We sell handling equipment to warehouses and small manufacturers. We need a hand pallet truck of our own, which one person can raise, tow and lower.

1. Volume is 1,000 a year. Works cost should be under 600 dollars.
2. It carries 2,000 kg, centred 600 mm from the heel of the forks, without permanent set.
3. It enters 800 x 1,200 mm pallets from the 800 mm end. The openings are 100 mm high and 227.5 mm wide, either side of a 145 mm middle block. Some pallets have boards across the floor of the openings, and the empty truck must get over these.
4. It raises the load by at least 100 mm along the whole fork, and keeps heel and tip within 10 mm of level.
5. Full height takes no more than 16 strokes, with no more than 300 N at the grip. The handle stands up by itself when let go.
6. One control at the grip selects lift, travel and lower. A full load sinks no faster than 0.15 m/s, and stops when the control is let go.
7. It refuses to lift more than 2,500 kg.
8. It steers at least 80 degrees each way under load. With the handle upright, the grip is 1,000 to 1,300 mm above the floor.
9. Mass is 85 kg or less, so that two people can load it into a van.
10. It works on dry indoor concrete and moves about 20 pallets a day. A site fitter can change worn parts with hand tools.
11. Our colours are red and a bronze tone.

We are a general metalworking firm that cuts, punches, folds, rolls, bends, turns, mills, grinds, welds and paints. Outside firms supply forgings, extrusions, mouldings, rubber parts, sand, die and investment castings, springs, heat treatment, plating and catalogue parts.

# The design

**What 2,000 kg asks of one arm**

The load is 19.6 kN. Raising it by 100 mm takes 1.96 kJ. A grip 785 mm from its axle, swung through 75°, travels 1.03 m. Sixteen strokes at 300 N therefore give 4.9 kJ, and the drive must return at least 40% of it.

The other cases are:
- **Rollers, forks raised:** (600 + 208)/(901 + 208) = 73% of the load, or 7.1 kN a fork.
- **Overload:** whatever the pump can reach before it refuses.
- **Lowered:** everything under the pallet fits below 100 mm.

| Choice | Taken | Loses, and why |
|---|---|---|
| Lift drive | hand hydraulics | self-locking screw: at about 33% efficiency it needs 5.9 kJ, or 20 strokes |
| Raising the tips | rods that push | rods that pull need the 45 mm lever below its pivot, which is only 23 mm above the floor |
| Place of the ram | on the steering axis | 60 mm to one side, 20 kN puts 1.2 kN·m of tilt into the swivel |
| Forks | 4 mm channel with 4 x 30 bars inside | plain 6 mm channel: about 2 kg more a fork |
| Rollers | two in line per fork | one 70 mm wide roller: 102 N per mm of width, against 51 |

**Pump sizes**

The ram is 35 mm (962 mm²) and the plunger 18 mm (254 mm²), a ratio of 3.8. The load alone needs 19,620/962 = 20.4 MPa; frame and friction bring it to an estimated 23 to 24 MPa.

A roller 27 mm from the handle's axle drives the plunger 32.9 mm. Each stroke lifts 32.9/3.8 = 8.7 mm, so 115 mm takes 14 strokes. At 23.5 MPa the plunger needs 6.0 kN and the return spring adds 0.7 kN at mid-stroke: 6.7 kN x 27/785 = 230 N at the grip.

**One axis for ram and steering**

The steering stem is also the ram's cylinder. The pump body slips over it and holds the oil round it. A gland screwed in from the top clamps the body, guides the ram and ends the lift. Pump, handle and wheels swivel together between a thrust bearing below and an 18 mm ball under the tower's cap.

**Raising heel and tip together**

The ram lifts the tower. The thrust plate stays at its height over the steering wheels, so the lift arms pinned to it turn a rocker as the frame rises. The rocker's cranks push rods forward, and the rods swing the roller brackets down. Arm to crank is 168:77 and bracket to lever 102:45, nearly the same ratio, so the tips keep pace.

With the forks down, the rollers take 6.7 kN a fork, so each rod carries about 6.7 kN x 102/45 = 15 kN, or 15.5 kN at the worst angle. The 40 x 20 x 2 tube buckles at about 32 kN as an ideal strut 933 mm long. Threaded clevises level the forks.

Fork bending reaches about 1.35 kN·m. With the bars, the section modulus is about 8,300 mm³: 163 MPa, plus 14 MPa of pull, against 355 MPa for S355.

**Staying under 85 kg**

With solid wheels, 3 mm walls in the push rods, a solid cap and 12 mm pockets in the thrust plate, the truck would weigh an estimated 86.6 kg, 1.6 too many. Four cuts bring it to 84.4 kg:
- **Push rods:** 2 mm walls save 1.05 kg.
- **Steering wheels:** faces turned 14 mm hollow save 0.61 kg and leave a 14 mm web.
- **Cap:** a pocket 18 mm deep from below saves 0.37 kg. It lies towards the front of the tower, where the stress stays at about 145 MPa; at the tower's rear edge the cap sees 150 MPa anyway.
- **Thrust plate:** pockets 16 mm deep save 0.16 kg, for about 6% more bending stress, an estimated 130 MPa.

The tower's side plates stay at 8 mm. The ram lifts with 22.6 kN, 156 mm behind their middle, which makes an estimated 155 MPa below the knees and 220 MPa on the slopes. In 6 mm sheet the slopes would reach about 290 MPa, before the knees' own bending, against 355.

**Getting under the pallet**

The forks are 150 mm wide and 550 mm overall. That leaves 25 mm to the outer blocks and 52.5 mm to the middle one. Lowered, their tops stand at 85 mm. The bracket hubs are then about 8 mm above the floor. A 30° ramp on the pivot lugs lifts them over a cross board when the truck backs out.

**Lift, travel, lower**

The finger lever pulls a rod and chain. The chain passes through the handle's axle, so pumping does not pull it. In travel, a pin holds the inlet ball open and the handle only moves oil to and fro. In lower, the pin travels further and the ball pushes the outlet cone off its seat.

A 1 mm throttle in the cylinder's port passes about 0.115 l/s at 21 MPa, and 0.115 l/s over 962 mm² is 0.12 m/s. The valve springs and a ramp on the lever's cam bring it back to travel. A relief valve opens at 25 MPa.

**A bronze tone without bronze**

Bronze castings would need no paint and could run on steel pins. They also cost several times as much per kilogram, and are heavier. The cost aim settles it: these castings are ductile iron with bronze powder coat, and PTFE-lined bushes go where the brackets, tandem plates and handle turn. Of the pieces we make, only the gland is bronze, because the ram slides in it.

**Materials and processes at 1,000 a year**

| Pieces | Material | Process, and what it asks |
|---|---|---|
| Forks, tower, brace | S355 | laser, fold, weld, powder coat; side plates bent at 1.5 times thickness |
| Cap | cast steel | cast, machined, preheated for welding; draft |
| Rocker, push rods | S355 | laser or saw, weld; crank and arm bores reamed after welding |
| Pump body, handle foot, thrust plate, brackets, tandem plates | ductile iron | sand cast, bored, coated with fits masked; draft and machining stock |
| Stem | C45 | turned, zinc plated |
| Ram, plunger | C45 | induction hardened, ground, chromed; chamfers that lead into seals |
| Valve cartridge, cones, release pin | 420 stainless | turned, hardened, ground |
| Axles, pins | 42CrMo4 | turned, ground, zinc plated |
| Wheels, rollers | PA6 | turned; bearing shoulders, hollow faces on the wheels |
| Handle | S235 and S355, brass tube | bent, welded and coated; tube polished |

**Bought parts**

Ball bearings 6204, thrust bearing 51111, bushes, seals, balls, circlips, spring pins, plugs, chain and screws are catalogue parts.

**Putting it together**

1. Weld and coat the frame, rocker, rods and handle.
2. Fit the rocker and its shaft, then the roller brackets with their rods.
3. Build the pump: stem from below, then ram, gland, valves, plunger, thrust plate and wheels.
4. Bring the pump up under the cap, secure the ram with two screws and pin the thrust plate to the lift arms.
5. Pin the handle's foot between the pump's ears, bolt on the handle and hook up the chain.
6. Level the forks, set the valves and test under load.

**Check against the brief**

| Need | Verdict |
|---|---|
| 1 Cost | not costed; quotes and shop hours must be added up against 600 dollars before release; iron castings, folded sheet and catalogue parts serve it |
| 2 2,000 kg | to be tested; the stresses estimated so far stay below yield, but the knees' own bending is still missing |
| 3 Pallet entry | met: 85 mm high, 550 mm wide |
| 3 Cross boards | to be tested; backing out may take over 200 N, and if one person can't manage it, the lugs need longer skids |
| 4 Lift, level | lift missed: the forks climb about 15 mm before they touch the pallet, so the load rises only 95 to 99 mm (see the next step); level met by calculation: tips lag by 4 mm at most |
| 5 Strokes, force | met by calculation: 14 strokes, 230 to 250 N |
| 5 Handle returns | to be tested: the spring gives 25 N·m at the bottom, against an estimated 20 |
| 6 Lowering | 0.12 m/s by calculation; return of the control to be tested |
| 7 Overload | met by calculation for loads picked up from the floor: 25 MPa x 962 mm² is 2,450 kg, frame included and before friction; about 2,150 kg expected |
| 8 Steering, grip | met: 90° each way, 1,149 mm |
| Towing by one person | not shown; the pull that 2,000 kg needs on dry concrete has to be worked out and measured |
| 9 Mass | not shown: the estimated 84.4 kg leaves 0.6 kg, which sheet tolerance alone can use up, and the longer brackets add to it; more weight has to come out of the castings before release |
| 10 Service | to be tested; the gland and its seals unscrew from the top once the frame is off the ram |
| 11 Colours | met |

**Weak spots**

- The rod pin (estimated 490 MPa against 750), the relief groove of the push rod's threaded stud (250 against 355) and the roller bracket's bridge (250 against 320) have the least margin. All three are to be watched in the load test.
- The knees' own bending comes on top of the 220 MPa on the tower's slopes and isn't worked out yet. That sum must be done before release, and if the total passes 355 MPa, the side plates need more thickness or gussets at the knees. The knees are to be watched in the load test too.
- The return spring is a wear part: an estimated 150,000 full strokes, about two years at 20 pallets a day.
- There are no entry rollers under the tips and no long skids behind the pivots.
- A push rod may be set at most one turn over its levelled length, or its neck comes too near the pivot axle.

**Next step**

The model that follows doesn't have this change yet, and it holds up the release:

Lengthen the ram's stroke and the roller brackets by a few millimetres, so that the load rises at least 100 mm at heel and tip alike. Longer brackets alone would also let the lowered tips sink, and the hubs have only 8 mm to the floor, so the ratio of the linkage has to be worked out anew. The higher thrust in the rods and the room between their necks and the pivot axles have to be worked out with it, and the whole truck weighed with its longer brackets.

design.py (build123d, millimetres) builds the pieces and their assembly, and ends with product, the parts list, where each made piece names the folder of its shop programs. Its other words: bodies: what moves as one, the first standing still; joins: how the copies of a body hold; joints: a tree, each at 0 in the pose drawn; stops: copies that meet at the end of a range; loops: pins that close a linkage; couples: gears, screws, belts and cables; followers: pushed along until they touch; rolls: how it runs on the floor; springs: their two ends; cables: drawn only; order: each copy with the way it comes from, and how far; show: about six seconds of the product at work; along: threaded on before the wire is fixed; bends: pressed aside as the other moves; carries: the load of its use; yearly: how many are made in a year; spec: the ratings, loads, sizes and flows of such a product. Part 1 of 2:

FILE: design.py
from math import acos, asin, atan2, cos, degrees, dist, hypot, radians, sin, sqrt, tan

from build123d import *


# Fork frame: x from the tower's face, z from the top of the forks
fork_h, lowered, raised = 160, 85, 200
fork_l, fork_w, fork_depth, overall_w = 1150, 150, 46, 550
sheet, front_t, side_t, plate_t, arm_t = 4, 3, 8, 10, 12
fork_r, side_r = 6, 12  # inside the bends
nose_r, nose_depth = 50, 24
nose_x = 1030  # welded seam of the pressed nose
window_x0, window_x1, window_w, window_bow = 897, 1042, 104, 20
rib_h, rib_t, brace_t, sole_x, crank_slot, back_z = 30, 4, 8, 8, 64, 220
strut_box, rod_box = (30, 20, 2.5), (40, 20, 2)  # hollow sections: width, height, wall
tower_d, knee_z, tower_h, slope = 100, 120, 343, 45
heel_x, heel_z, gusset_z = -157, 2, 52
cap_t, cap_r, cap_boss, cap_pad = 32, 26, 8, 25.5
fork_y = (overall_w - fork_w) / 2
inner_y = overall_w / 2 - fork_w
top_y = overall_w / 2 - (tower_h - knee_z) * tan(radians(slope))

# Lifting linkage
play, draft, stock = 0.05, 1.5, 1.5  # running clearance; the castings' draft and machining stock
shaft_x, shaft_z, shaft_d, arm_y = -40, 54, 25, 150
rocker_d, rocker_bore, rocker_l, bush_l, crank_l, crank_t, crank_lean = 42, 27, 504, 25, 77, 20, 0
boss_d, boss_l, boss_spigot, boss_screw = 40, 14, 30, 7
pivot_x, pivot_z, pivot_d, axle_d, bracket_l, trunnion_d = 870, -62, 18, 20, 102, 18
bracket_w, cheek_t, hub_r = 119, 11, 14
cheek_bush_l = 10  # bushes for the trunnions and the tiller's axle
dog_seat = 3  # set screws enter the pins that they hold so far
lug_top, lug_front, lug_ramp = -12, 40, 30  # the lug's back is one straight ramp, which lifts the hub over a pallet's bottom board
lever_r, lever_lean, ear_w, rod_lock_tilt = 45, 6, 54, 10
eye_floor, bridge_x = 9.5, 19  # the slot for the rod's eye, and the bridge in front of it
pin_d, clevis_pin_d, pivot_bush_l, eye_l, eye_t, eye_neck = 16, 18, 20, 66, 25, 15
arch_x, arch_r, arch_top, arch_depth = -43, 25, 10, 12  # the eye's neck arches over the pivot axle, so that the rod can be set longer
stud_l, stud_d, stud_spigot, rod_thread_l, rod_cap_t = 44, 18, 10, 37, 8
clevis_w, clevis_h, clevis_back, clevis_floor, clevis_l, rod_start = 35, 25, 13, 30, 58, 39
roller_d, roller_w, tandem_pitch, tandem_gap = 74, 70, 88, 74.5
bearing_od, bearing_w = 47, 14  # ball bearing 6204

# Steering gear
ram_x, pump_z, thrust_z = -208, 228, 204
wheel_d, wheel_w, wheel_y, dish, cap_seat_d, cap_seat, hollow = 180, 50, 70, 4, 56, 4, 14
thrust_w, thrust_t, thrust_pin_l, thrust_pin_y = 350, 28, 70, 128
thrust_r, thrust_offset, nipple_z = 66, -4, -4
cap_barb = 0.4
stem_d, thrust_od, thrust_h = 55, 78, 16  # thrust bearing 51111
steer_axle_d, collar_d, collar_h, stop_r = 25, 76, 4, 14

# Pump: x from the ram's axis, z from the body's underside
ram_d, ram_l, ball_z, ball_d, ball_sunk = 35, 253, 486, 18, 5
ram_collar_d, ram_collar_h = 39.5, 8  # ends the lift against the gland, and the relief valve opens
neck_d, neck_w, neck_z, socket_bore = 26, 10, -16, 39  # below the ball's centre
band_r, band_h, tank_r, tank_h, gland_r, gland_z, pump_h = 50, 27, 47, 110, 29, 108, 118
parting_z, block_x, block_w, deck_z, cup_z = 6, -118, 88, 60, 85
ear_gap, ear_r, ear_slope, ear_front, ledge_x = 67, 20, 58, -26.5, -50
tiller_x, tiller_z, ear_pin_y, ear_pin_tilt = -60, 137, -37, 12
plunger_x, plunger_d, plunger_l, plunger_head, barrel_z, barrel_floor = -86, 18, 90, 20, 78, 8
seat_z, spring_od, spring_cap_t = 29, 49, 2.5
oil_floor, oil_roof, step_z, dowel_y = 52, 101, 23, 33  # the bore steps down past the port, so that no O-ring is pushed across it
cylinder_d, cylinder_h, stem_bore, stem_rings = 53, 87, 40.4, (9.5, 29)  # the stem is the ram's cylinder
gland_thread, thread_z, pilot_d, pilot_z = 42, 60, 46, 79  # M42 x 1.5: the gland clamps the body on the stem's collar
ram_groove_d, wiper_z, wiper_h, wiper_lip = 41, 112, 4, 3.5  # the bore is so much wider round a wiper's lip
plunger_groove_d, plunger_groove_w, plunger_grooves = 24, 5.5, (62, 70.5)  # U-seal and wiper
seal_d, seal_h, seal_z, gland_rings = 43, 7.5, 92, (83, 104)  # U-seal 35 x 43 x 7 and two O-rings
throttle_d = 1  # in the cylinder's port: 2,000 kg sinks at 0.12 m/s
valve_x, valve_z, relief_x, relief_z, pad_y = -58, 18, -36, 44, 41.5
inlet_y, outlet_seat_y, outlet_y, gallery_y, release_y, relief_y = -10, 10, 11, 17, -51.5, -10
inlet_d, chamber_d, skirt_d, inlet_ball_d, push_d, cone_pin_d = 3.5, 6, 10, 4.5, 2, 3  # seats and guide in the cartridge, and the pins that lift ball and cone
outlet_d, cartridge_steps, cartridge_rings = 14.5, ((13, -4.5), (11, -12)), (7.5, -8)  # steps of its bore (diameter, end), and their O-rings
pin_gap, cone_gap = 0.6, 1.7  # the release pin's free travel, and the ball's
trip_y, trip_z, trip_slot, slot_y, chain_y, trip_top = -60, 32, 11, -46.5, -15, 75
chain_eye, chain_hole, link_slot, link_l = (42, 35), 8.5, 4, 13  # for a chain of 2 mm wire: its pin from the lever plate's pivot, and its ways
notch_w, notch_floor, notch_turn = 10, 3, 45  # the chain's notch in the axle
port_x, port_z, port_w, port_h = -62.5, 82, 24, 42  # opening in each ear
filler = (12, 35, 112)

# Tiller: z along it from its axle
lean, stroke_angle = 4, 75
press_r, press_d, press_pin_d, foot_gap, foot_w = 27, 24, 12, 42, 61
toe_x, press_lock_y, socket_pin_z = 30, -25.5, 45
flange_z, flange_t, flange_x0, flange_x1, flange_w = 50, 8, -59, 16, 84
flange_screws = [(-50, 0), (6, -33.5), (6, 33.5)]
tube_x, tube_d, tube_wall, socket_d, socket_l, socket_floor = -12, 40, 2, 50, 72, 12
head_z, head_w, head_wall, grip_z = 546, 35, 2, 785
bow_d, bow_y, bow_r, bow_end, cone_l, saddle_l, saddle_h, saddle_r = 25, 170, 50, 694, 21, 70, 27, 10
stay_d, stay_wall, stay_r, stay_knee, stay_y, stay_z, stay_sunk = 14, 1.5, 28, 644, 74, 581, 10
finger_y, finger_z, finger_swing, neutral = 2, 695, 40, 18
slot_w, slot_z, opening_w, opening_z0, opening_z1 = 11.2, 670, 24, 715, 752
lever_bore = 6.5  # finger lever and lever plate rock on coiled 6 mm spring pins, which are 6.25 to 6.5 when free
pull_r, cam_r, notch_angle, leaf_t, leaf_w, leaf_r, leaf_z, leaf_screw = 12, 22, 105, 0.6, 22, 2.4, 25.5, 50
lift_notch, detent = 0.8, ((cam_r, 9), (18.9, 14.5), (20.4, 34), (cam_r, 53))  # (radius, angle): a steep flank holds neutral, a ramp leads back to it
wire_d, wire_x, wire_end, wire_flats, eye_d, eye_in = 5, -6.8, 42, (12, 24), 5.3, 6  # release rod
guide_x, guide_d = 5, 12  # it leans forward to this hole, so that its chain clears the pressure roller


def polar(r, angle, x=0, y=0):
    return x + r * cos(radians(angle)), y + r * sin(radians(angle))


def point_of(d):
    """Height of a twist drill's point."""
    return d / 2 / tan(radians(59))


def hole(at, along, d, depth, **finish):
    return dict(at=at, along=along, d=d, depth=depth, **finish)


def reamed(at, along, d, depth):
    return hole(at, along, round(d - 0.3, 1), depth, ream=d)


def radial(r, angle, z, d, depth, **finish):
    """A hole toward the z axis."""
    return hole((*polar(r, angle), z), (*polar(-1, angle), 0), d, depth, **finish)


def dimple(r, angle, z, dog_d):
    """A blind hole on whose point the dog of a set screw bears, dog_seat below the surface."""
    return radial(r, angle, z, dog_d + 2, dog_seat - point_of(2))


# Worked out from the sizes above
X, Y, Z, NX, NY, NZ = (1, 0, 0), (0, 1, 0), (0, 0, 1), (-1, 0, 0), (0, -1, 0), (0, 0, -1)
arm_eye = (ram_x - shaft_x, thrust_z - fork_h - shaft_z)
swing = degrees(asin((fork_h + pivot_z - roller_d / 2) / bracket_l))
rod_rear = polar(crank_l, crank_lean - 90, shaft_x, shaft_z)
rod_front = polar(lever_r, 90 + lever_lean - swing, pivot_x, pivot_z)
rod_l = dist(rod_rear, rod_front) - rod_start - stud_l - eye_l - 2 * rod_cap_t
lug_y = fork_w / 2 - sheet - plate_t / 2
lug_edge = -fork_depth - pivot_z + 5  # the centres of its corners, from the pivot
lug_back = (hub_r - 5 + lug_edge * cos(radians(lug_ramp))) / sin(radians(lug_ramp))
rib_l = round(tower_d + pivot_x - lug_back - 5, 1)
lever_eye = polar(lever_r, 90 + lever_lean)
trunnion_x = pivot_x + bracket_l * cos(radians(swing))
cheek_y = (bracket_w - cheek_t) / 2
foot_cheek_y = (foot_gap + foot_w) / 4 - flange_z * tan(radians(1)) / 2
tandem_pin_y = (tandem_gap + plate_t) / 2
bearing_face = wheel_w / 2 - dish - cap_seat
ball_seat = ball_d / 2 / sin(radians(59))  # from the ball's centre to the tip of its drilled seat
thrust_recess = thrust_z + thrust_t / 2 - pump_z + collar_h + thrust_h
stem_clip_z = thrust_z - thrust_t / 2 - pump_z - 3  # 1 clear of the cast face
cap_ball = ball_z - fork_h - tower_h + cap_t
stem_floor = ball_z - ball_sunk - ram_l - (fork_h - lowered) - pump_z
gland_end = stem_floor + raised - lowered + ram_collar_h
nipple_x = thrust_offset - thrust_r + (thrust_t / 2 - nipple_z) * tan(radians(draft))
press_at = polar(press_r, 180 - stroke_angle / 2 + lean)
plunger_top = tiller_z + press_r * sin(radians(stroke_angle / 2)) - press_d / 2
pull_at = polar(pull_r, 180 + finger_swing / 2)
wire_y, wire_top = finger_y + pull_at[0], finger_z + pull_at[1]
wire_l = wire_top + eye_in - wire_end
tube_l = head_z - flange_z - flange_t - 2 * socket_floor
wire_lean = degrees(atan2(guide_x - wire_x, wire_top - flange_z))
inlet_seat = [(inlet_d / 2, inlet_y), polar(0.9, 60, inlet_d / 2, inlet_y)]
outlet_seat = [(chamber_d / 2, outlet_seat_y), (chamber_d / 2 + 0.25, outlet_seat_y + 0.25)]
cone_face = [(cone_pin_d / 2, (cone_pin_d - chamber_d) / 2), (chamber_d / 2 + 1, 1)]
relief_face = [(0.5, -1.3), (2, 1.3)]
inlet_ball_y = inlet_y - inlet_d / 2 / tan(radians(30)) + inlet_ball_d
plug_y = pad_y + 1.5 - 12  # the valve plug's inner end
relief_seat_y = relief_y + point_of(8.5 - 2.5)
leaf_nose = polar((leaf_r + leaf_t / 2) * sqrt(2), 295, *polar(cam_r - lift_notch + leaf_r + leaf_t - 0.3, notch_angle))  # drawn 0.3 into its notch
leaf_y = head_w / 2 - head_wall - finger_y - leaf_t / 2
leaf_line = [(leaf_y, leaf_screw + 7), (leaf_y, leaf_z), polar((leaf_z - leaf_nose[1]) / sin(radians(70)), 70, *leaf_nose), leaf_nose, polar(6, 160, *leaf_nose)]
bow_line = [(-bow_y, bow_end), (-bow_y, grip_z), (bow_y, grip_z), (bow_y, bow_end)]
stay_line = [(bow_y, bow_end - cone_l + stay_sunk), (bow_y, stay_knee), (stay_y, stay_z), (head_w / 2, stay_z)]
side_line = [(overall_w / 2, -fork_depth), (overall_w / 2, knee_z), (top_y, tower_h)]
inner_knee = (overall_w / 2 - side_t, knee_z - side_t * tan(radians(slope / 2)))
ear_pin_way = (cos(radians(ear_pin_tilt)), 0, sin(radians(ear_pin_tilt)))
rod_lock_way = (cos(radians(rod_lock_tilt)), 0, sin(radians(rod_lock_tilt)))

# Drilled holes; those of spring pins run through, so that the pins can be driven out
lug_holes = [reamed((0, 0, plate_t), NZ, pivot_d, plate_t + 2), radial(hub_r, 270 - lug_ramp, plate_t / 2, 4.2, 9, tap=5, tap_depth=7.5)]
arm_holes = [reamed((*arm_eye, arm_t), NZ, pin_d + 2, arm_t + 2)]
crank_holes = [reamed((0, -crank_l, crank_t), NZ, clevis_pin_d + 2, crank_t + 2)]
eye_holes = [reamed((0, 0, eye_t), NZ, pin_d + 2, eye_t + 2)]
clevis_holes = [reamed((0, -clevis_w / 2, 0), Y, clevis_pin_d, clevis_w + 2), hole((clevis_l, 0, 0), NX, 12.5, 35, tap=14, pitch=1.5, tap_depth=32)]
rocker_holes = [radial(rocker_d / 2, 180, 0, 5, 12, tap=6, tap_depth=10)]  # grease nipple
boss_holes = [radial(boss_d / 2, 180, -boss_screw, 6.8, 13, tap=8, tap_depth=11)]
shaft_holes = [dimple(shaft_d / 2, 180, s * (overall_w / 2 - side_t - boss_screw), 5.5) for s in (-1, 1)]
pivot_holes = [dimple(pivot_d / 2, 270 - lug_ramp, s * lug_y, 3.5) for s in (-1, 1)]
rod_pin_holes = [radial(pin_d / 2, rod_lock_tilt, cheek_y, 4, pin_d + 2)]
roller_axle_holes = [hole((axle_d / 2, 0, s * tandem_pin_y), NX, 5, axle_d + 2) for s in (-1, 1)]
press_pin_holes = [dimple(press_pin_d / 2, 180, press_lock_y, 3.5)]
thrust_pin_holes = [
    hole((pin_d / 2, 0, thrust_pin_y - (thrust_w - thrust_pin_l) / 2), NX, 5, pin_d + 2),
    hole((0, 0, thrust_pin_l / 2), NZ, 5, 14, tap=6, tap_depth=10)]  # a screw in this thread turns and draws the pin
steer_axle_holes = [hole((steer_axle_d / 2, 0, 0), NX, 8, steer_axle_d + 2)]
tiller_axle_holes = [radial(axle_d / 2, a, y, d, axle_d + 2) for y, d, a in ((chain_y, chain_hole, notch_turn - 90), (ear_pin_y, 5, notch_turn - ear_pin_tilt))]
gland_holes = [hole((0, s * (gland_r - 4), pump_h), NZ, 4, 5) for s in (-1, 1)]  # for a face spanner
cartridge_holes = [radial(cartridge_steps[0][0] / 2, 0, y, 3.5, 15) for y in (0, outlet_seat_y + 3)]
socket_holes = [radial(socket_d / 2, 0, socket_pin_z, 6, socket_d + 2)]
tube_holes = [radial(tube_d / 2, 0, z, 6, tube_d + 2) for z in (socket_pin_z - socket_floor, tube_l + socket_floor - socket_pin_z)]
cap_holes = [hole((ram_x, s * cap_pad, cap_ball + neck_z), (0, -s, 0), 5, 12, tap=6, tap_depth=9) for s in (-1, 1)]  # two screws keep the ram's neck between them
tandem_holes = [hole((s * tandem_pitch / 2, 16, plate_t / 2), NY, 5, 34) for s in (-1, 1)]
bracket_bores = [((0, 0), pivot_d + 2), (lever_eye, pin_d), ((bracket_l, 0), trunnion_d + 2)]
bracket_holes = [hole([c - 12 * v for c, v in zip((lever_eye[0], -cheek_y, lever_eye[1]), rod_lock_way)], rod_lock_way, 4, 39)]
thrust_holes = [
    *(reamed((0, s * thrust_w / 2, 0), (0, -s, 0), pin_d, thrust_pin_l + 2) for s in (-1, 1)),
    *(hole((0, s * thrust_pin_y, thrust_t / 2), NZ, 5, thrust_t + 2) for s in (-1, 1)),
    hole((nipple_x, 0, nipple_z), X, 5, 45, tap=6, tap_depth=8)]  # grease nipple
stem_holes = [
    reamed((0, -stem_d / 2, wheel_d / 2 - pump_z), Y, steer_axle_d, stem_d + 2),
    hole((stem_d / 2, 0, wheel_d / 2 - pump_z), NX, 8, stem_d + 2),
    radial(cylinder_d / 2, 180, valve_z, 4, 3),  # pressure port
    radial(cylinder_d / 2 - 3, 180, valve_z, throttle_d, 4.5),
    *(hole((0, s * dowel_y, -collar_h), Z, 6.2, collar_h + 1) for s in (-1, 1))]
spot_faces = {1: (valve_x, valve_z, 22), -1: (relief_x, relief_z, 22)}  # for the valve plug and the relief nut
plugged = dict(tap=8, pitch=1, tap_depth=11)
pump_holes = [
    hole((valve_x, pad_y, valve_z), NY, outlet_d, pad_y - outlet_y, tap=16, pitch=1.5, tap_depth=14),  # outlet chamber
    *(reamed((valve_x, outlet_y, valve_z), NY, d, outlet_y - y) for d, y in cartridge_steps),
    reamed((valve_x, slot_y, valve_z), Y, 8, 28),  # release pin's guide, through the sump
    hole((valve_x, -19, valve_z), Y, 5, 7),  # sump to cartridge
    hole((block_x, 0, valve_z), X, 7, relief_x - block_x + 1, **plugged),  # plunger to valves
    hole((block_x, gallery_y, valve_z), X, 7, 97.5, **plugged),  # outlet to ram
    hole((relief_x, 0, 0), Z, 7, relief_z + 2, **plugged),  # riser to the relief valve
    hole((relief_x, -pad_y, relief_z), Y, 8.5, pad_y + relief_y, tap=10, tap_depth=14),
    reamed((relief_x, relief_y, relief_z), Y, 2.5, -relief_y),  # relief seat
    hole(filler, NZ, 9, 11, tap=10, pitch=1, tap_depth=9),
    hole(filler, NZ, 6, 21),
    *(reamed((0, s * dowel_y, 0), Z, 6, 12) for s in (-1, 1)),  # dowels carry the steering torque to the stem
    reamed((valve_x - 12, trip_y, trip_z), X, 6, 25),
    hole((tiller_x + ear_r * ear_pin_way[0], ear_pin_y, tiller_z + ear_r * ear_pin_way[2]), [-v for v in ear_pin_way], 5, 51)]
foot_holes = [
    reamed((0, -foot_w / 2, 0), Y, axle_d + 2, foot_w + 2),
    reamed((press_at[0], -foot_w / 2, press_at[1]), Y, press_pin_d, foot_w + 2),
    hole((press_at[0] - 13, press_lock_y, press_at[1]), X, 4.2, 11, tap=5, tap_depth=9.5),
    hole((tube_x + guide_x, wire_y, flange_z), NZ, guide_d, 15),
    *(hole((x, y, flange_z), NZ, 6.8, 19, tap=8, tap_depth=15) for x, y in flange_screws)]
trip_holes = [
    hole((0, 0, plate_t), NZ, lever_bore, plate_t + 2),
    hole((-10, valve_z - trip_z, plate_t / 2), X, 4.2, 18, tap=5, tap_depth=17),
    hole((*chain_eye, plate_t), NZ, 3, plate_t + 2)]
finger_holes = [hole((0, 0, plate_t), NZ, lever_bore, plate_t + 2), hole((*pull_at, plate_t), NZ, 5, plate_t + 2)]
head_holes = [
    reamed((-head_w / 2, finger_y, finger_z), X, 6, head_w + 2),
    hole((-head_w / 2, wire_y, wire_top), X, 10, 4),  # way in for the pull pin
    hole((0, head_w / 2, finger_z + leaf_screw), NY, 4.5, 4)]


def outline(*corners):
    """A face through corners (x, y) or (x, y, radius)."""
    with BuildSketch() as sketch:
        Polygon(*(c[:2] for c in corners))
        for x, y, r in (c for c in corners if len(c) == 3):
            fillet(sketch.vertices().sort_by_distance((x, y, 0))[0], r)
    return sketch.face() if sketch.face().normal_at().Z > 0 else -sketch.face()


def belt(*circles):
    """The face inside a taut belt round circles (x, y, radius), listed anticlockwise."""
    ways = [degrees(atan2(b[1] - a[1], b[0] - a[0]) - acos((a[2] - b[2]) / dist(a[:2], b[:2]))) for a, b in zip(circles, circles[1:] + circles[:1])]
    with BuildSketch() as sketch:
        with BuildLine():
            for k, (x, y, r) in enumerate(circles):
                bx, by, br = circles[(k + 1) % len(circles)]
                if r:
                    CenterArc((x, y), r, ways[k - 1], (ways[k] - ways[k - 1]) % 360)
                Line(polar(r, ways[k], x, y), polar(br, ways[k], bx, by))
        make_face()
    return sketch.face()


def turned(*corners):
    """A solid of revolution about z through corners (r, z) or (r, z, radius)."""
    with BuildPart() as part:
        with BuildSketch(Plane.XZ):
            add(outline(*corners))
        revolve(axis=Axis.Z)
    return part.part


def drill(holes):
    """Cuts drilled, reamed and tapped holes from the part that is being built."""
    for h in holes:
        r, depth = h["d"] / 2, h["depth"]
        mouth, reach = (h["tap"] / 2, h["tap_depth"]) if "tap" in h else (h.get("ream", h["d"]) / 2, depth - 0.5)
        steps = [(mouth, reach), (r, reach)] if mouth > r else []
        with Locations(Plane(h["at"], z_dir=h["along"])):
            add(turned((0, -1), (mouth, -1), *steps, (r, depth), (0, depth + point_of(2 * r))), mode=Mode.SUBTRACT)


def groove(outer_d, inner_d, z, width, x=0):
    """Cuts a ring groove from z upward."""
    with Locations((x, 0, z)):
        add(ring(outer_d, inner_d, width), mode=Mode.SUBTRACT)


def ring_groove(bore, z, cord):
    """Cuts the groove about z of an O-ring that is squeezed by a fifth in this bore."""
    width = round(4 / 3 * cord, 1)
    groove(bore + 1, bore - 1.6 * cord, z - width / 2, width)


def plate(face, thickness, cut=(), holes=()):
    """A flat piece with cut holes (x, y, d) and drilled ones."""
    with BuildPart() as part:
        with BuildSketch():
            add(face)
            for x, y, d in cut:
                with Locations((x, y)):
                    Circle(d / 2, mode=Mode.SUBTRACT)
        extrude(amount=thickness)
        drill(holes)
    return part.part


def pin(d, length, holes):
    """A ground pin, with its running clearance, chamfers and cross holes."""
    with BuildPart() as part:
        Cylinder((d - play) / 2, length)
        chamfer(part.edges().filter_by(GeomType.CIRCLE), 1)
        drill(holes)
    return part.part


def ring(outer_d, inner_d, height):
    return turned((inner_d / 2, 0), (outer_d / 2, 0), (outer_d / 2, height), (inner_d / 2, height))


def bent_tube(line, radius, d, wall):
    with BuildPart() as part:
        with BuildLine(Plane.YZ) as path:
            FilletPolyline(*line, radius=radius)
        with BuildSketch(Plane((0, *line[0]))):
            Circle(d / 2)
            Circle(d / 2 - wall, mode=Mode.SUBTRACT)
        sweep(path=path.line)
    return part.part

def channel(width, depth, radius, t):
    """Section of a channel that is open below, its back on y = 0."""
    w = width / 2
    return outline((-w, -depth), (t - w, -depth), (t - w, -t, radius), (w - t, -t, radius), (w - t, -depth), (w, -depth), (w, 0, radius + t), (-w, 0, radius + t))


def roller_window():
    w = window_w / 2
    with BuildSketch() as sketch:
        with BuildLine():
            FilletPolyline((window_x0 + window_bow, -w), (window_x1, -w), (window_x1, w), (window_x0 + window_bow, w), radius=6)
            ThreePointArc((window_x0 + window_bow, w), (window_x0, 0), (window_x0 + window_bow, -w))
        make_face()
    return sketch.face()


def crank_way():
    """The channel runs on under the tower, slotted for the crank."""
    w = crank_slot / 2
    return outline((-tower_d - 1, -w), (-front_t, -w, 12), (-front_t, w, 12), (-tower_d - 1, w))


def make_fork():
    with BuildPart() as part:
        with BuildSketch(Plane.YZ.offset(-tower_d)):
            add(channel(fork_w, fork_depth, fork_r, sheet))
        extrude(amount=tower_d + nose_x)
        extrude([crank_way(), roller_window()], amount=sheet, both=True, mode=Mode.SUBTRACT)
    return part.part

def nose_form(inset, depth):
    """The solid inside the nose's skin, inset from its outer face and running on behind it."""
    centre = fork_l - nose_r - nose_x
    taper = atan2(fork_w / 2, centre) - asin(nose_r / hypot(centre, fork_w / 2))
    with BuildPart() as part:
        with BuildSketch(Plane.XY.offset(-inset)):
            add(belt((fork_l - nose_r, 0, nose_r - inset), (nose_x - 100, 0, nose_r - inset + (centre + 100) * sin(taper))))
        extrude(amount=inset - depth)
        fillet(part.edges().group_by(Axis.Z)[-1], fork_r + sheet - inset)
    return part.part


def make_nose():
    with BuildPart() as part:
        add(nose_form(0, 60))
        add(nose_form(sheet, 70), mode=Mode.SUBTRACT)
        with BuildSketch(Plane.XZ):
            Polygon((nose_x, -fork_depth), (fork_l + 1, -nose_depth), (fork_l + 1, 1), (nose_x, 1))
        extrude(amount=fork_w, both=True, mode=Mode.INTERSECT)
        extrude(roller_window(), amount=sheet, both=True, mode=Mode.SUBTRACT)
    return part.part


def make_rib():
    with BuildPart() as part:  # flat bar inside each flange, from under the tower to the lug
        Box(rib_t, rib_h, rib_l, align=(Align.CENTER, Align.MIN, Align.MIN))
    return part.part


def make_sole():
    """Joins a fork's flanges under the tower, so that the rod's thrust can't splay the forks."""
    w = fork_w / 2 - sheet - rib_t
    return plate(outline((-tower_d, -w), (sole_x, -w), (sole_x, w), (-tower_d, w)), sheet)


def box_section(width, height, wall, length):
    with BuildPart() as part:
        with BuildSketch():
            RectangleRounded(width, height, 2 * wall)
            RectangleRounded(width - 2 * wall, height - 2 * wall, wall, mode=Mode.SUBTRACT)
        extrude(amount=length)
    return part.part


def strut_offcut(side):
    """What is cut from an end of the strut to fit it into the knee."""
    y, z = inner_knee[0], inner_knee[1] - knee_z
    corners = (y, -25), (y + 25, -25), (y + 25, 25), (y - (25 - z) * tan(radians(slope)), 25), (y, z, side_r)
    return Plane.ZY * outline(*((side * c[0], *c[1:]) for c in corners))


def make_strut():
    """Keeps the knees of the side plates apart under load."""
    with BuildPart() as part:
        with Locations((0, 0, -inner_knee[0])):
            add(box_section(*strut_box, 2 * inner_knee[0]))
        extrude([strut_offcut(s) for s in (-1, 1)], amount=strut_box[0], both=True, mode=Mode.SUBTRACT)
    return part.part


def make_lug():
    top = lug_top - pivot_z - 5
    return plate(belt((0, 0, hub_r), (lug_front, lug_edge, 5), (lug_front, top, 5), (-lug_back, top, 5), (-lug_back, lug_edge, 5)), plate_t, holes=lug_holes)


def make_back_plate():
    """Spreads the cap's pull along the rear edges of the side plates."""
    half = [(inner_knee[0] - (z - inner_knee[1]) * tan(radians(slope)), z) for z in (back_z, tower_h - cap_t)]
    return plate(outline(*half, *((-y, z) for y, z in half[::-1])), side_t)


def make_front_plate():
    r, w = fork_r + sheet, overall_w / 2
    half = [(inner_y, -fork_depth), (inner_y, 0, r), (w, 0), (w, knee_z, side_r + side_t), (top_y, tower_h)]
    return plate(outline(*half, *((-c[0], *c[1:]) for c in half[::-1])), front_t)


def side_outline(top):
    """The side plate seen square, up to the height top; weld fills the flare where it stands on the fork's corner."""
    return outline((heel_x, -fork_depth, 4), (-tower_d, -fork_depth), (-tower_d, 0), (-front_t, 0), (-front_t, top),
                   (-tower_d, top), (-tower_d, gusset_z, 6), (heel_x, heel_z, 6))


def make_left_side():
    foot, knee, top = side_line
    with BuildPart() as part:
        with BuildSketch(Plane.YZ):
            add(outline(foot, (*knee, side_r + side_t), top, polar(side_t, 180 + slope, *top), (*inner_knee, side_r), (foot[0] - side_t, foot[1])))
        extrude(amount=heel_x)
        extrude(Plane.XZ * side_outline(tower_h + 1), amount=overall_w, both=True, mode=Mode.INTERSECT)
        with Locations(Plane.XZ.offset(-overall_w / 2)), Locations((shaft_x, shaft_z)):
            Hole((boss_spigot + 0.2) / 2)
    return part.part


def make_right_side():
    return mirror(make_left_side(), Plane.XZ)


def make_brace():
    """Ties the two forks together under the tower."""
    with BuildSketch() as sketch:
        add(outline((-tower_d, -inner_y), (-front_t, -inner_y), (-front_t, inner_y), (-tower_d, inner_y)))
        with Locations((ram_x + 15, 0)):  # clears the steered wheels
            Circle(132, mode=Mode.SUBTRACT)
    return plate(sketch.face(), brace_t)


def recess(face, depth):
    """A cast pocket that rises from z = 0."""
    with BuildPart() as part:
        extrude(face, amount=depth, taper=8)
        fillet(part.edges().group_by(Axis.Z)[-1], 4)
    return part.part


def cap_casting():
    seat_y, depth = top_y - side_t / cos(radians(slope)), tower_d - front_t + 2
    middle = -front_t - depth / 2
    with BuildPart() as part:
        with BuildSketch():
            add(belt((ram_x, 0, cap_r), (-tower_d, -top_y, 0), (-tower_d, top_y, 0)))
        extrude(amount=cap_t, taper=draft)
        with BuildSketch(), Locations((middle, 0)):  # the side plates lie on these slopes
            Rectangle(depth, 2 * (seat_y + cap_t))
        with BuildSketch(Plane.XY.offset(cap_t)), Locations((middle, 0)):
            Rectangle(depth - 1.5, 2 * seat_y)
        loft()
        with BuildSketch(), Locations((ram_x, 0)):
            Circle(cap_r)
        extrude(amount=-cap_boss, taper=draft)
    return part.part


def make_cap():
    with BuildPart() as part:
        add(cap_casting())
        add(recess(outline((-62, -30, 9), (-12, -30, 9), (-12, 30, 9), (-62, 30, 9)), 18), mode=Mode.SUBTRACT)  # saves weight where the ram's pull has faded
        with Locations((ram_x, 0, cap_ball - 1)):  # takes the ram's head
            Cylinder(socket_bore / 2, 40, align=(Align.CENTER, Align.CENTER, Align.MAX), mode=Mode.SUBTRACT)
        with Locations(*(Plane(h["at"], z_dir=h["along"]) for h in cap_holes)):  # spot faces
            Cylinder(6, 10, align=(Align.CENTER, Align.CENTER, Align.MAX), mode=Mode.SUBTRACT)
        drill([hole((ram_x, 0, cap_ball - 1), Z, 20, 1 + ball_seat - point_of(20)), *cap_holes])
    return part.part


def make_shaft_boss():
    with BuildPart() as part:
        add(turned((shaft_d / 2, -boss_l), (boss_d / 2 - 1, -boss_l), (boss_d / 2, 1 - boss_l), (boss_d / 2, 0), (boss_spigot / 2, 0),
                   (boss_spigot / 2, side_t - 0.5), (boss_spigot / 2 - 0.5, side_t), (shaft_d / 2, side_t)))
        drill(boss_holes)
    return part.part


def make_rocker_tube():
    with BuildPart() as part:
        Cylinder(rocker_d / 2, rocker_l)
        with Locations(Plane.XY.offset(rocker_l / 2), Plane.YX.offset(rocker_l / 2)):  # seats of the bushes
            CounterBoreHole(rocker_bore / 2, (shaft_d + 3) / 2, bush_l)
        drill(rocker_holes)
    return part.part


def make_lift_arm():
    return plate(belt((0, 0, 31), (*arm_eye, 17)), arm_t, [(0, 0, rocker_d + 0.4)], arm_holes)


def make_crank():
    return plate(belt((0, 0, 30), (0, -crank_l, 15)), crank_t, [(0, 0, rocker_d + 0.4)], crank_holes)


def make_push_rod():
    return box_section(*rod_box, rod_l)


def make_rod_cap():
    """Closes the push rod, and spreads the thrust of stud or eye over its walls."""
    width, height, wall = rod_box
    return plate(RectangleRounded(width, height, 2 * wall).face(), rod_cap_t, [(0, 0, stud_spigot + 0.4)])


def make_clevis():
    with BuildPart() as part:
        with Locations((-clevis_back, 0, 0)):
            Box(clevis_back + clevis_l, clevis_w, clevis_h, align=(Align.MIN, Align.CENTER, Align.CENTER))
        Box(2 * clevis_floor, crank_t + 1, clevis_h, mode=Mode.SUBTRACT)
        drill(clevis_holes)
    return part.part


def make_rod_stud():
    r, spigot, end = stud_d / 2, stud_spigot / 2, stud_l + rod_cap_t - 1
    with BuildPart() as part:  # M14 x 1.5, to level the forks
        add(turned((0, 0), (6, 0), (7, 1), (7, rod_thread_l), (r - 1, rod_thread_l), (r, rod_thread_l + 1), (r, stud_l), (spigot, stud_l),
                   (spigot, end - 1), (spigot - 1, end), (0, end)))
        groove(14, 11.8, rod_thread_l - 4, 4)
    return part.part


def make_rod_eye():
    r = eye_neck / 2
    with BuildSketch() as sketch:
        add(belt((0, 0, 11.5), (-20, 0, r)))
        add(outline((-eye_l, -r), (0, -r), (0, arch_top), (10 - eye_l, arch_top, arch_r), (-eye_l, r)))
        with Locations((arch_x, arch_top - arch_depth - arch_r)):
            Circle(arch_r, mode=Mode.SUBTRACT)
    return plate(sketch.face(), eye_t, holes=eye_holes)


def bracket_casting():
    hub, eye, back = (0, 0, hub_r), (*lever_eye, 11), (lever_eye[0] - 2, 0, 10)  # the back stands out for its draft
    w, lean_in = bracket_w / 2, 60 * tan(radians(1))
    with BuildPart() as part:
        with BuildSketch(Plane.XZ):
            add(belt(hub, (bracket_l, 0, 14), eye, back))
            add(belt((bracket_l, 0, 8), (bracket_l, 25, 4)))  # horn
        extrude(amount=w, both=True)
        with BuildSketch(Plane.YZ), Locations(Rot(0, 0, 0), Rot(0, 180, 0)):  # the two cheeks, with their draft
            Polygon((w, 0), (w - lean_in, 60), (w - cheek_t + lean_in, 60), (w - cheek_t, 0), (w - cheek_t + lean_in, -60), (w - lean_in, -60))
        extrude(amount=2 * bracket_l, both=True, mode=Mode.INTERSECT)
        extrude(Plane.XZ * belt(hub, (0, 18, 12), back), amount=cheek_y, both=True)  # carries the ears' torque out to the cheeks
        add(plate(belt(hub, (bridge_x - 3, 0, 3), (bridge_x - 5, 43, 4), eye, back), ear_w + 4).moved(Rot(90, 0, 0) * Pos(0, 0, -ear_w / 2 - 2)) & ear_draft())
    return part.part


def ear_draft():
    with BuildPart() as part:
        with BuildSketch(Plane.YZ):
            Trapezoid(ear_w + 2, 60, 88.5, align=(Align.CENTER, Align.MIN))
        extrude(amount=30, both=True)
    return part.part


def eye_slot_floor():
    with BuildSketch(Plane.YZ.offset(eye_floor)) as sketch, Locations((0, 20)):
        SlotOverall(110, eye_t + 1, rotation=90)
    return sketch.sketch.face()


def make_roller_bracket():
    with BuildPart() as part:
        add(bracket_casting())
        for centre, d in bracket_bores:
            with Locations(Plane.XZ), Locations(centre):
                Hole(d / 2)
        extrude(eye_slot_floor(), amount=40, dir=NX, mode=Mode.SUBTRACT)
        drill(bracket_holes)
    return part.part


def tandem_casting(pads=plate_t):
    web = plate_t - 1.5
    with BuildPart() as part:
        with BuildSketch():
            Rectangle(tandem_pitch, 29)
        extrude(amount=web, taper=2)
        with BuildSketch(), GridLocations(tandem_pitch / 2, 0, 3, 1):
            Circle(16)
        extrude(amount=pads, taper=2)
        fillet(part.edges().filter_by_position(Axis.Z, web - 0.1, web + 0.1).filter_by(GeomType.LINE, reverse=True), 1.2)
    return part.part


def make_tandem_plate():
    with BuildPart() as part:
        add(tandem_casting())
        with BuildSketch(Plane.XY.offset(plate_t)):
            Circle((trunnion_d - 2 * play) / 2)
        extrude(amount=cheek_t + 1)
        with GridLocations(tandem_pitch, 0, 2, 1):
            Hole(axle_d / 2)
        drill(tandem_holes)
    return part.part


def mirrored(*half):
    """A turned profile that is alike at both ends."""
    return turned(*half, *((c[0], -c[1], *c[2:]) for c in half[::-1]))


def make_roller():
    w, seat = roller_w / 2, (bearing_od - 0.1) / 2
    return mirrored((20.5, w - bearing_w), (seat, w - bearing_w), (seat, w - 0.5), (seat + 0.5, w), (roller_d / 2, w, 4))


def make_wheel():
    w, seat, r, lip = wheel_w / 2, (bearing_od - 0.1) / 2, wheel_d / 2, cap_seat_d / 2
    return mirrored((20.5, bearing_face - bearing_w), (seat, bearing_face - bearing_w), (seat, bearing_face), (lip + cap_barb + 0.3, bearing_face),
                    (lip + cap_barb + 0.3, bearing_face + 2), (lip, bearing_face + 2), (lip, w - dish),
                    (40, w - dish), (42, w - dish - hollow, 3), (r - 22, w - dish - hollow, 3), (r - 20, w - dish), (r - 12, w), (r, w, 6))


def make_hub_cap():
    r, barb = cap_seat_d / 2 - 0.1, cap_seat_d / 2 + cap_barb
    return turned((0, 6), (r - 3, 6, 2), (r - 1.7, 0), (r - 1.6, 0.2 - cap_seat), (r - 0.2, 0.2 - cap_seat), (barb, -2.7), (barb, -2.25), (r, -2.25), (r, 0),
                  (37, 0), (36.9, 2, 1), (r - 0.3, 2, 1), (r - 1.3, 8, 4), (0, 8))


def make_steering_axle():
    shoulder, clip, r = wheel_y - bearing_face, wheel_y + bearing_face + 0.1, (steer_axle_d - play) / 2
    with BuildPart() as part:
        add(mirrored((0, clip + 5), (axle_d / 2 - 1, clip + 5), (axle_d / 2, clip + 4), (axle_d / 2, shoulder), (r - 0.5, shoulder), (r, shoulder - 0.5)))
        for z in clip, -clip - 1.3:  # circlip DIN 471 20 x 1.2
            groove(axle_d, 19, z, 1.3)
        drill(steer_axle_holes)
    return part.part


def thrust_casting():
    end, top, middle = thrust_w / 2 - 10, thrust_t / 2, (thrust_offset, 0, thrust_r)
    with BuildPart() as part:
        with BuildSketch(Plane.XY.offset(top)):
            add(belt(middle, (8, end, 10), (-25, end, 10), middle, (-25, -end, 10), (8, -end, 10)))
        extrude(amount=-thrust_t, taper=draft)
        with BuildSketch(Plane.XY.offset(-top)):
            Circle(stem_d / 2 - stock)
            with GridLocations(0, 2 * arm_y, 1, 2), Locations((10, 0)):  # slots for the lift arms
                RectangleRounded(64, arm_t + 5, 4)
        extrude(amount=thrust_t, taper=draft, mode=Mode.SUBTRACT)
        with BuildSketch(Plane.XY.offset(top)), GridLocations(0, -2 * plunger_x, 1, 2), Locations((stop_r + 8, 0)):  # steering stops
            RectangleRounded(16, 20, 4)
        extrude(amount=11, taper=draft)
        deck = part.faces().filter_by(Plane.XY).sort_by(SortBy.AREA)[-1]
        fillet(deck.inner_wires().sort_by(SortBy.LENGTH)[:2].edges(), 2)
        with Locations((-6, 0, -top)), PolarLocations(0, 2):
            add(recess(outline((-41, 48, 9), (41, 48, 9), (30, 94, 9), (-30, 94, 9)), 16), mode=Mode.SUBTRACT)
    return part.part


def make_thrust_plate():
    with BuildPart() as part:
        add(thrust_casting())
        with Locations((0, 0, thrust_t / 2)):
            CounterBoreHole((stem_d + 0.2) / 2, (thrust_od + 0.2) / 2, thrust_recess)  # the bore takes the side load, so the bearing's race floats
        drill(thrust_holes)
    return part.part


def make_stem():
    r, fit, neck, foot = (stem_d - 0.02) / 2, (stem_d - play) / 2, (cylinder_d - play) / 2, wheel_d / 2 - pump_z - 22
    with BuildPart() as part:
        add(turned((0, foot), (r - 2, foot), (r, foot + 2), (r, -collar_h), (collar_d / 2, -collar_h), (collar_d / 2, 0), (fit, 0), (fit, valve_z - 5),
                   (neck, valve_z - 3), (neck, cylinder_h - 2), (neck - 0.6, cylinder_h), (pilot_d / 2 + 0.7, cylinder_h), (pilot_d / 2, cylinder_h - 1.5),
                   (pilot_d / 2, pilot_z), (gland_thread / 2, pilot_z), (gland_thread / 2, thread_z), (stem_bore / 2, thread_z),
                   (stem_bore / 2, stem_floor), (0, stem_floor)))
        for d, z in zip((stem_d, cylinder_d), stem_rings):
            ring_groove(d, z, 2.5)
        groove(stem_d, 52, stem_clip_z - 0.1, 2.2)  # circlip DIN 471 55 x 2
        drill(stem_holes)
    return part.part


def make_gland():
    """Guides the ram, holds its seal and wiper, and stops it; it unscrews from the top."""
    bore, lip, spigot, thread, pilot, head = (d / 2 for d in (ram_d, ram_d + wiper_lip, stem_bore - 0.4, gland_thread, pilot_d - play, cylinder_d - 0.15))
    with BuildPart() as part:
        add(turned((bore, gland_end), (spigot, gland_end), (spigot, thread_z + 2), (thread, thread_z + 3), (thread, pilot_z + 1), (pilot, pilot_z + 1),
                   (pilot, cylinder_h + 1), (head - 0.6, cylinder_h + 1), (head, cylinder_h + 3), (head, gland_z), (gland_r, gland_z), (gland_r, pump_h, 2),
                   (lip, pump_h), (lip, wiper_z + wiper_h), (bore, wiper_z + wiper_h)))
        groove(gland_thread, gland_thread - 2.2, pilot_z - 2, 3)
        for d, z in zip((pilot_d, cylinder_d), gland_rings):
            ring_groove(d, z, 2.5)
        groove(seal_d, ram_d - 2, seal_z, seal_h)
        groove(ram_groove_d, ram_d - 2, wiper_z, wiper_h)
        drill(gland_holes)
    return part.part


def make_ram():
    r, collar, top, foot, neck = (ram_d - play) / 2, ram_collar_d / 2, -ball_sunk, -ball_sunk - ram_l, neck_z - neck_w / 2
    with BuildPart() as part:
        add(turned((0, foot), (collar - 1, foot), (collar, foot + 1), (collar, foot + ram_collar_h), (r, foot + ram_collar_h),
                   (r, neck - 3), (r - 1, neck), (r - 1, top - 1), (r - 2, top), (0, top)))  # the head is smaller, to lead the seal on
        groove(ram_d, neck_d, neck, neck_w)
        drill([hole((0, 0, 0), NZ, 20, ball_seat - point_of(20))])
    return part.part


def tank():
    return turned((0, 0), (band_r - 0.2, 0), (band_r, parting_z), (band_r - 0.5, band_h, 2), (tank_r + 1, band_h + 2), (tank_r - 0.5, tank_h, 15), (0, tank_h))


def oil_room():
    """The reservoir round the cylinder, and the sump that leads down to the valves."""
    with BuildPart() as part:
        add(turned((0, oil_floor), (tank_r - 5, oil_floor, 4), (tank_r - 5.8, oil_roof, 7), (0, oil_roof)))
        with BuildSketch(Plane.XZ.offset(21)):
            add(belt((valve_x, valve_z, 7), (-20, oil_floor + 8, 7)))
        extrude(amount=10)
    return part.part


def valve_block():
    with BuildPart() as part:
        with BuildSketch(Plane.XY.offset(parting_z)):
            add(outline((block_x, -block_w / 2, 16), (-12, -block_w / 2), (-12, block_w / 2), (block_x, block_w / 2, 16)))
        extrude(amount=170, taper=1)
    return part.part


def between_ears():
    with BuildPart() as part:
        with BuildSketch(Plane.XY.offset(deck_z)), Locations((ear_front, 0)):
            RectangleRounded(110, ear_gap, 4, align=(Align.MAX, Align.CENTER))
        extrude(amount=120, taper=1)
        add(valve_block(), mode=Mode.INTERSECT)
    return part.part


def spring_room():
    """The room between the ears, with the spring's well round the plunger's barrel."""
    with BuildPart() as part:
        add(between_ears())
        with Locations((plunger_x, 0, 0)):
            add(turned((0, seat_z), (spring_od / 2 + 1.5, seat_z), (spring_od / 2 + 2.3, deck_z), (0, deck_z)))
            add(turned((0, seat_z), (17.5, seat_z), (16.5, barrel_z), (0, barrel_z)), mode=Mode.SUBTRACT)
        with Locations((ledge_x, 0, tank_h)):  # the ledge on which the upright tiller stops
            Box(-ledge_x, block_w, tank_h, align=(Align.MIN, Align.CENTER, Align.MAX), mode=Mode.SUBTRACT)
    return part.part

def pump_outside():
    rear = polar(ear_r, 90 + ear_slope, tiller_x, tiller_z)
    cup = (rear[0] - (rear[1] - cup_z + 10) / tan(radians(ear_slope)), cup_z - 10, 0)
    with BuildPart() as part:
        add(valve_block())
        with BuildSketch(Plane.XZ):
            add(belt((cup[0], 0, 0), (-10, 0, 0), (-10, 64, 0), (tiller_x, tiller_z, ear_r), cup))
        extrude(amount=block_w, both=True, mode=Mode.INTERSECT)
        add(tank())
        with BuildSketch(Plane.XY.offset(parting_z)), Locations((valve_x, trip_y + 6)):  # lug of the lever plate
            RectangleRounded(22, 30, 5)
        extrude(amount=trip_z + 14 - parting_z, taper=1)
        with BuildSketch(Plane.XY.offset(parting_z)), Locations((plunger_x, 0)):  # meets the steering stops
            Circle(stop_r + 0.2)
        extrude(amount=-12, taper=1)
        with BuildSketch(Plane.XY.offset(oil_roof - 6)), Locations(filler[:2]):
            Circle(8)
        extrude(amount=filler[2] - oil_roof + 6, taper=2)
    return part.part


def ear_port(y):
    with BuildSketch(Plane.XZ.offset(-y)) as sketch, Locations((port_x, port_z)):
        RectangleRounded(port_w, port_h, 6.5)
    return sketch.sketch.face()

def make_pump_body():
    up, wide, narrow, lead = (Align.CENTER, Align.CENTER, Align.MIN), stem_d / 2, cylinder_d / 2, 1 / tan(radians(30))
    with BuildPart() as part:
        add(pump_outside())
        add([oil_room(), spring_room()], mode=Mode.SUBTRACT)
        add(turned((0, 0), (wide + 1, 0), (wide, lead), (wide, step_z), (narrow, step_z + lead), (narrow, gland_z - lead), (narrow + 1, gland_z),
                   (gland_r + 0.5, gland_z), (gland_r + 0.5, pump_h), (0, pump_h)), mode=Mode.SUBTRACT)  # cones lead the O-rings in
        drill([reamed((plunger_x, 0, barrel_z), NZ, plunger_d, barrel_z - barrel_floor), hole((plunger_x, 0, barrel_z), NZ, plunger_d + wiper_lip, 3)])
        for z in plunger_grooves:
            groove(plunger_groove_d, plunger_d - 2, z, plunger_groove_w, plunger_x)
        with Locations(Plane.XZ), Locations((tiller_x, tiller_z)):
            Hole(axle_d / 2)
        extrude([ear_port(s * (ear_gap / 2 + 5)) for s in (-1, 1)], amount=7, both=True, mode=Mode.SUBTRACT)
        with Locations((valve_x, slot_y, 0)):
            Box(trip_slot, 30, deck_z, align=(Align.CENTER, Align.MAX, Align.MIN), mode=Mode.SUBTRACT)
        for side, (x, z, d) in spot_faces.items():
            with Locations(Plane((x, side * pad_y, z), z_dir=(0, side, 0))):
                Cylinder(d / 2, 10, align=up, mode=Mode.SUBTRACT)
        drill(pump_holes)
    return part.part


def make_plunger():
    r = (plunger_d - play) / 2
    return turned((0, -plunger_l), (r - 0.7, -plunger_l), (r, 2 - plunger_l), (r, -plunger_head), (11, -plunger_head), (11, -1), (10, 0), (0, 0))


def make_spring_cap():
    r, bore = spring_od / 2 + 0.5, (plunger_d + 0.2) / 2
    return turned((bore, -3), (17.5, -3), (18, -2.5), (18, 0), (r, 0), (r, spring_cap_t - 1), (r - 1, spring_cap_t), (bore, spring_cap_t))


def make_release_pin():
    r, tip = (8 - play) / 2, inlet_ball_y - inlet_ball_d / 2 - pin_gap - release_y
    with BuildPart() as part:
        add(turned((0, 0), (r - 0.5, 0), (r, 0.5), (r, 19), (r - 0.4, 20), (2.4, 20), (2.4, 26.5), (push_d / 2, 33), (push_d / 2, tip), (0, tip)))
        ring_groove(8, 9, 1.5)
    return part.part


def make_valve_cartridge():
    """A hardened sleeve with both seats and the cone's guide; its nose lies on the point of its bore."""
    (large, _), (small, floor) = cartridge_steps
    r, nose, end = (large - play) / 2, (small - play) / 2, plug_y - 0.3
    on_point = lambda radius: (radius, floor - point_of(small - 0.3 - 2 * radius))
    with BuildPart() as part:
        add(turned((inlet_d / 2, on_point(3)[1]), on_point(3), on_point(nose - 0.4), (nose, floor + 1), (nose, 4), (r - 0.5, 4), (r, 5), (r, end), (skirt_d / 2, end),
                   (skirt_d / 2, outlet_seat[1][1]), *outlet_seat[::-1], (chamber_d / 2, inlet_seat[1][1] + point_of(chamber_d - 2 * inlet_seat[1][0])), *inlet_seat[::-1]))
        for (d, _), y in zip(cartridge_steps, cartridge_rings):
            ring_groove(d, y, 1.5)
        drill(cartridge_holes)
    return part.part


def make_outlet_cone():
    tip, guide = inlet_ball_y + inlet_ball_d / 2 + cone_gap - outlet_seat_y, skirt_d / 2 - 0.1
    return turned((0, tip), (cone_pin_d / 2, tip), *cone_face, (cone_face[1][0], 5), (guide, 6), (guide, 9), (3, 9, 0.5), (3, 16), (0, 16))


def make_relief_spindle():
    return turned((0, relief_face[0][1]), *relief_face, (2, 2.5), (4, 3.5), (4, 5.5), (2, 5.5, 0.5), (2, 12), (0, 12))


def make_lever_plate():
    low, tip, top = valve_z - trip_z - 8, chain_eye[0] + 6, trip_top - trip_z
    with BuildPart() as part:
        add(plate(outline((-10, low, 4), (5, low, 4), (5, -9, 6), (8, 0, 10), (5, 12, 6), (5, top - 12, 5), (tip, chain_eye[1] - 4, 1), (tip, chain_eye[1] + 4, 1),
                          (tip - 15, chain_eye[1] + 4), (10, top), (-10, top, 10)), plate_t, holes=trip_holes))
        with BuildSketch(Plane.XZ), Locations((tip, plate_t / 2)):  # takes the chain's last link
            SlotOverall(2 * link_l, link_slot)
        extrude(amount=-top, mode=Mode.SUBTRACT)
    return part.part


def foot_slab(side, width, front):
    """Part of the tiller's foot: a side outline, as wide as width at the flange, with draft."""
    with BuildPart() as part:
        with BuildSketch(Plane.XY.offset(flange_z + stock)), Locations(((flange_x0 + front) / 2, 0)):
            RectangleRounded(front - flange_x0, width, 8 if width == flange_w else 1)
        extrude(amount=-82, taper=1)
        extrude(Plane.XZ * side, amount=width, both=True, mode=Mode.INTERSECT)
    return part.part


def foot_casting(top=flange_z):
    over = radians(stroke_angle - lean - ear_slope)
    shoulder = lambda x: (x, (ear_r - x * sin(over)) / cos(over))  # lands on the ears at the end of the stroke
    toe = lambda x: (x, (tank_h - tiller_z + x * sin(radians(lean))) / cos(radians(lean)))  # stands on the ledge
    face = lambda z: (flange_x1 - (flange_z + stock - z) * tan(radians(1)), z)
    with BuildPart() as part:
        add(foot_slab(outline(shoulder(flange_x0), (flange_x1, 20), (flange_x1, top), (flange_x0, top)), flange_w, flange_x1))
        add(foot_slab(outline((-48, flange_z), (-47, 32), (-36, 25, 10), (-35, 4, 12), (-14, -12, 10), toe(6), toe(toe_x + 2), (toe_x + 2, -15),
                              (*face(0), 6), face(flange_z)), foot_w, toe_x + 1.4))
        with BuildSketch(Plane.YZ):
            add(outline((-foot_gap / 2 - 0.5, -30), (foot_gap / 2 + 0.5, -30), (foot_gap / 2 - 0.5, flange_z - 12, 4), (0.5 - foot_gap / 2, flange_z - 12, 4)))
        extrude(amount=flange_w, both=True, mode=Mode.SUBTRACT)
    return part.part


def make_tiller_foot():
    with BuildPart() as part:
        add(foot_casting())
        drill(foot_holes)
    return part.part


def make_pressure_roller():
    w, r = foot_gap / 2 - 1, press_d / 2
    return mirrored((press_pin_d / 2 + 1, w), (r - 1, w), (r, w - 1))


def make_flange():
    w = flange_w / 2
    return plate(outline((flange_x0, -w, 8), (flange_x1, -w, 8), (flange_x1, w, 8), (flange_x0, w, 8)), flange_t,
                 [(tube_x + guide_x, wire_y, guide_d), *((x, y, 9) for x, y in flange_screws)])


def make_socket():
    r, bore = socket_d / 2, (tube_d + 0.1) / 2
    with BuildPart() as part:
        add(turned((16, 0), (r - 1, 0), (r, 1), (r, socket_l - 1), (r - 1, socket_l), (bore, socket_l), (bore, socket_floor), (16, socket_floor)))
        drill(socket_holes)
    return part.part


def make_tiller_tube():
    with BuildPart() as part:
        add(ring(tube_d, tube_d - 2 * tube_wall, tube_l))
        drill(tube_holes)
    return part.part


def head_opening():
    with BuildSketch(Plane.XZ) as sketch:
        with Locations((0, (opening_z0 + opening_z1) / 2)):
            RectangleRounded(opening_w, opening_z1 - opening_z0, 4.5)
        with Locations((0, (slot_z + opening_z1) / 2 - 5)):
            SlotOverall(opening_z1 - slot_z - 10, slot_w, rotation=90)
    return sketch.sketch.face()


def make_head():
    with BuildPart() as part:
        with BuildSketch(Plane.XY.offset(head_z)):
            RectangleRounded(head_w, head_w, 2 * head_wall)
            RectangleRounded(head_w - 2 * head_wall, head_w - 2 * head_wall, head_wall, mode=Mode.SUBTRACT)
        extrude(amount=grip_z - head_z)
        with Locations(Plane.XZ), Locations((0, grip_z)):
            Hole(bow_d / 2)
        extrude(head_opening(), amount=head_w, dir=NY, mode=Mode.SUBTRACT)
        drill(head_holes)
    return part.part


def make_bow():
    return bent_tube(bow_line, bow_r, bow_d, tube_wall)


def make_stay():
    return bent_tube(stay_line, stay_r, stay_d, stay_wall)


def make_reducer():
    r, spigot, bore = bow_d / 2, bow_d / 2 - tube_wall - 0.2, (stay_d + 0.2) / 2
    return turned((bore, -cone_l), (bore + 1.2, -cone_l), (r, -2), (r, 0), (spigot, 0), (spigot, 7), (spigot - 1, 8), (4, 8), (4, stay_sunk - cone_l), (bore, stay_sunk - cone_l))


def make_saddle():
    with BuildPart() as part:
        with BuildSketch(Plane.XZ):
            add(channel(head_w + 2 * head_wall, saddle_h, saddle_r, head_wall))
        extrude(amount=saddle_l / 2, both=True)
    return part.part


def make_finger_lever():
    wall = head_w / 2 - head_wall - finger_y
    lead = degrees(acos(wall / cam_r)) + finger_swing  # the cam's corner meets the head's wall at "lower", the heel at "lift"
    with BuildSketch() as sketch:
        add(outline((wall, -16), (wall, -11), (8, 4, 8), (0, 9), (-20, 5), (-66, -15, 80), (-104, -53, 3), (-98, -59, 3), (-60, -28, 70), (-10, -12, 10)))
        with BuildLine():  # detent cam
            tooth, *ramp = (polar(r, notch_angle + a) for r, a in detent)
            RadiusArc(polar(cam_r, lead), tooth, -cam_r)
            Line(tooth, ramp[0])
            ThreePointArc(*ramp)
            RadiusArc(ramp[-1], (-cam_r, 0), -cam_r)
            Polyline((-cam_r, 0), (6, 0), polar(cam_r, lead))
        make_face()
        fillet(sketch.vertices().sort_by_distance((*ramp[0], 0))[0], 2)
        with Locations(polar(cam_r - lift_notch + 4.2, notch_angle)):
            Circle(4.2, mode=Mode.SUBTRACT)
    return plate(sketch.face(), plate_t, holes=finger_holes)


def make_detent_spring():
    with BuildPart() as part:
        with BuildSketch(Plane.YZ):
            with BuildLine():
                FilletPolyline(*leaf_line, radius=leaf_r + leaf_t / 2)
            trace(line_width=leaf_t)
        extrude(amount=leaf_w / 2, both=True)
        with BuildSketch(Plane.XZ.offset(-leaf_y)), Locations((0, leaf_screw)):  # to set its force
            SlotOverall(6.5, 4.5, rotation=90)
        extrude(amount=leaf_t, both=True, mode=Mode.SUBTRACT)
    return part.part
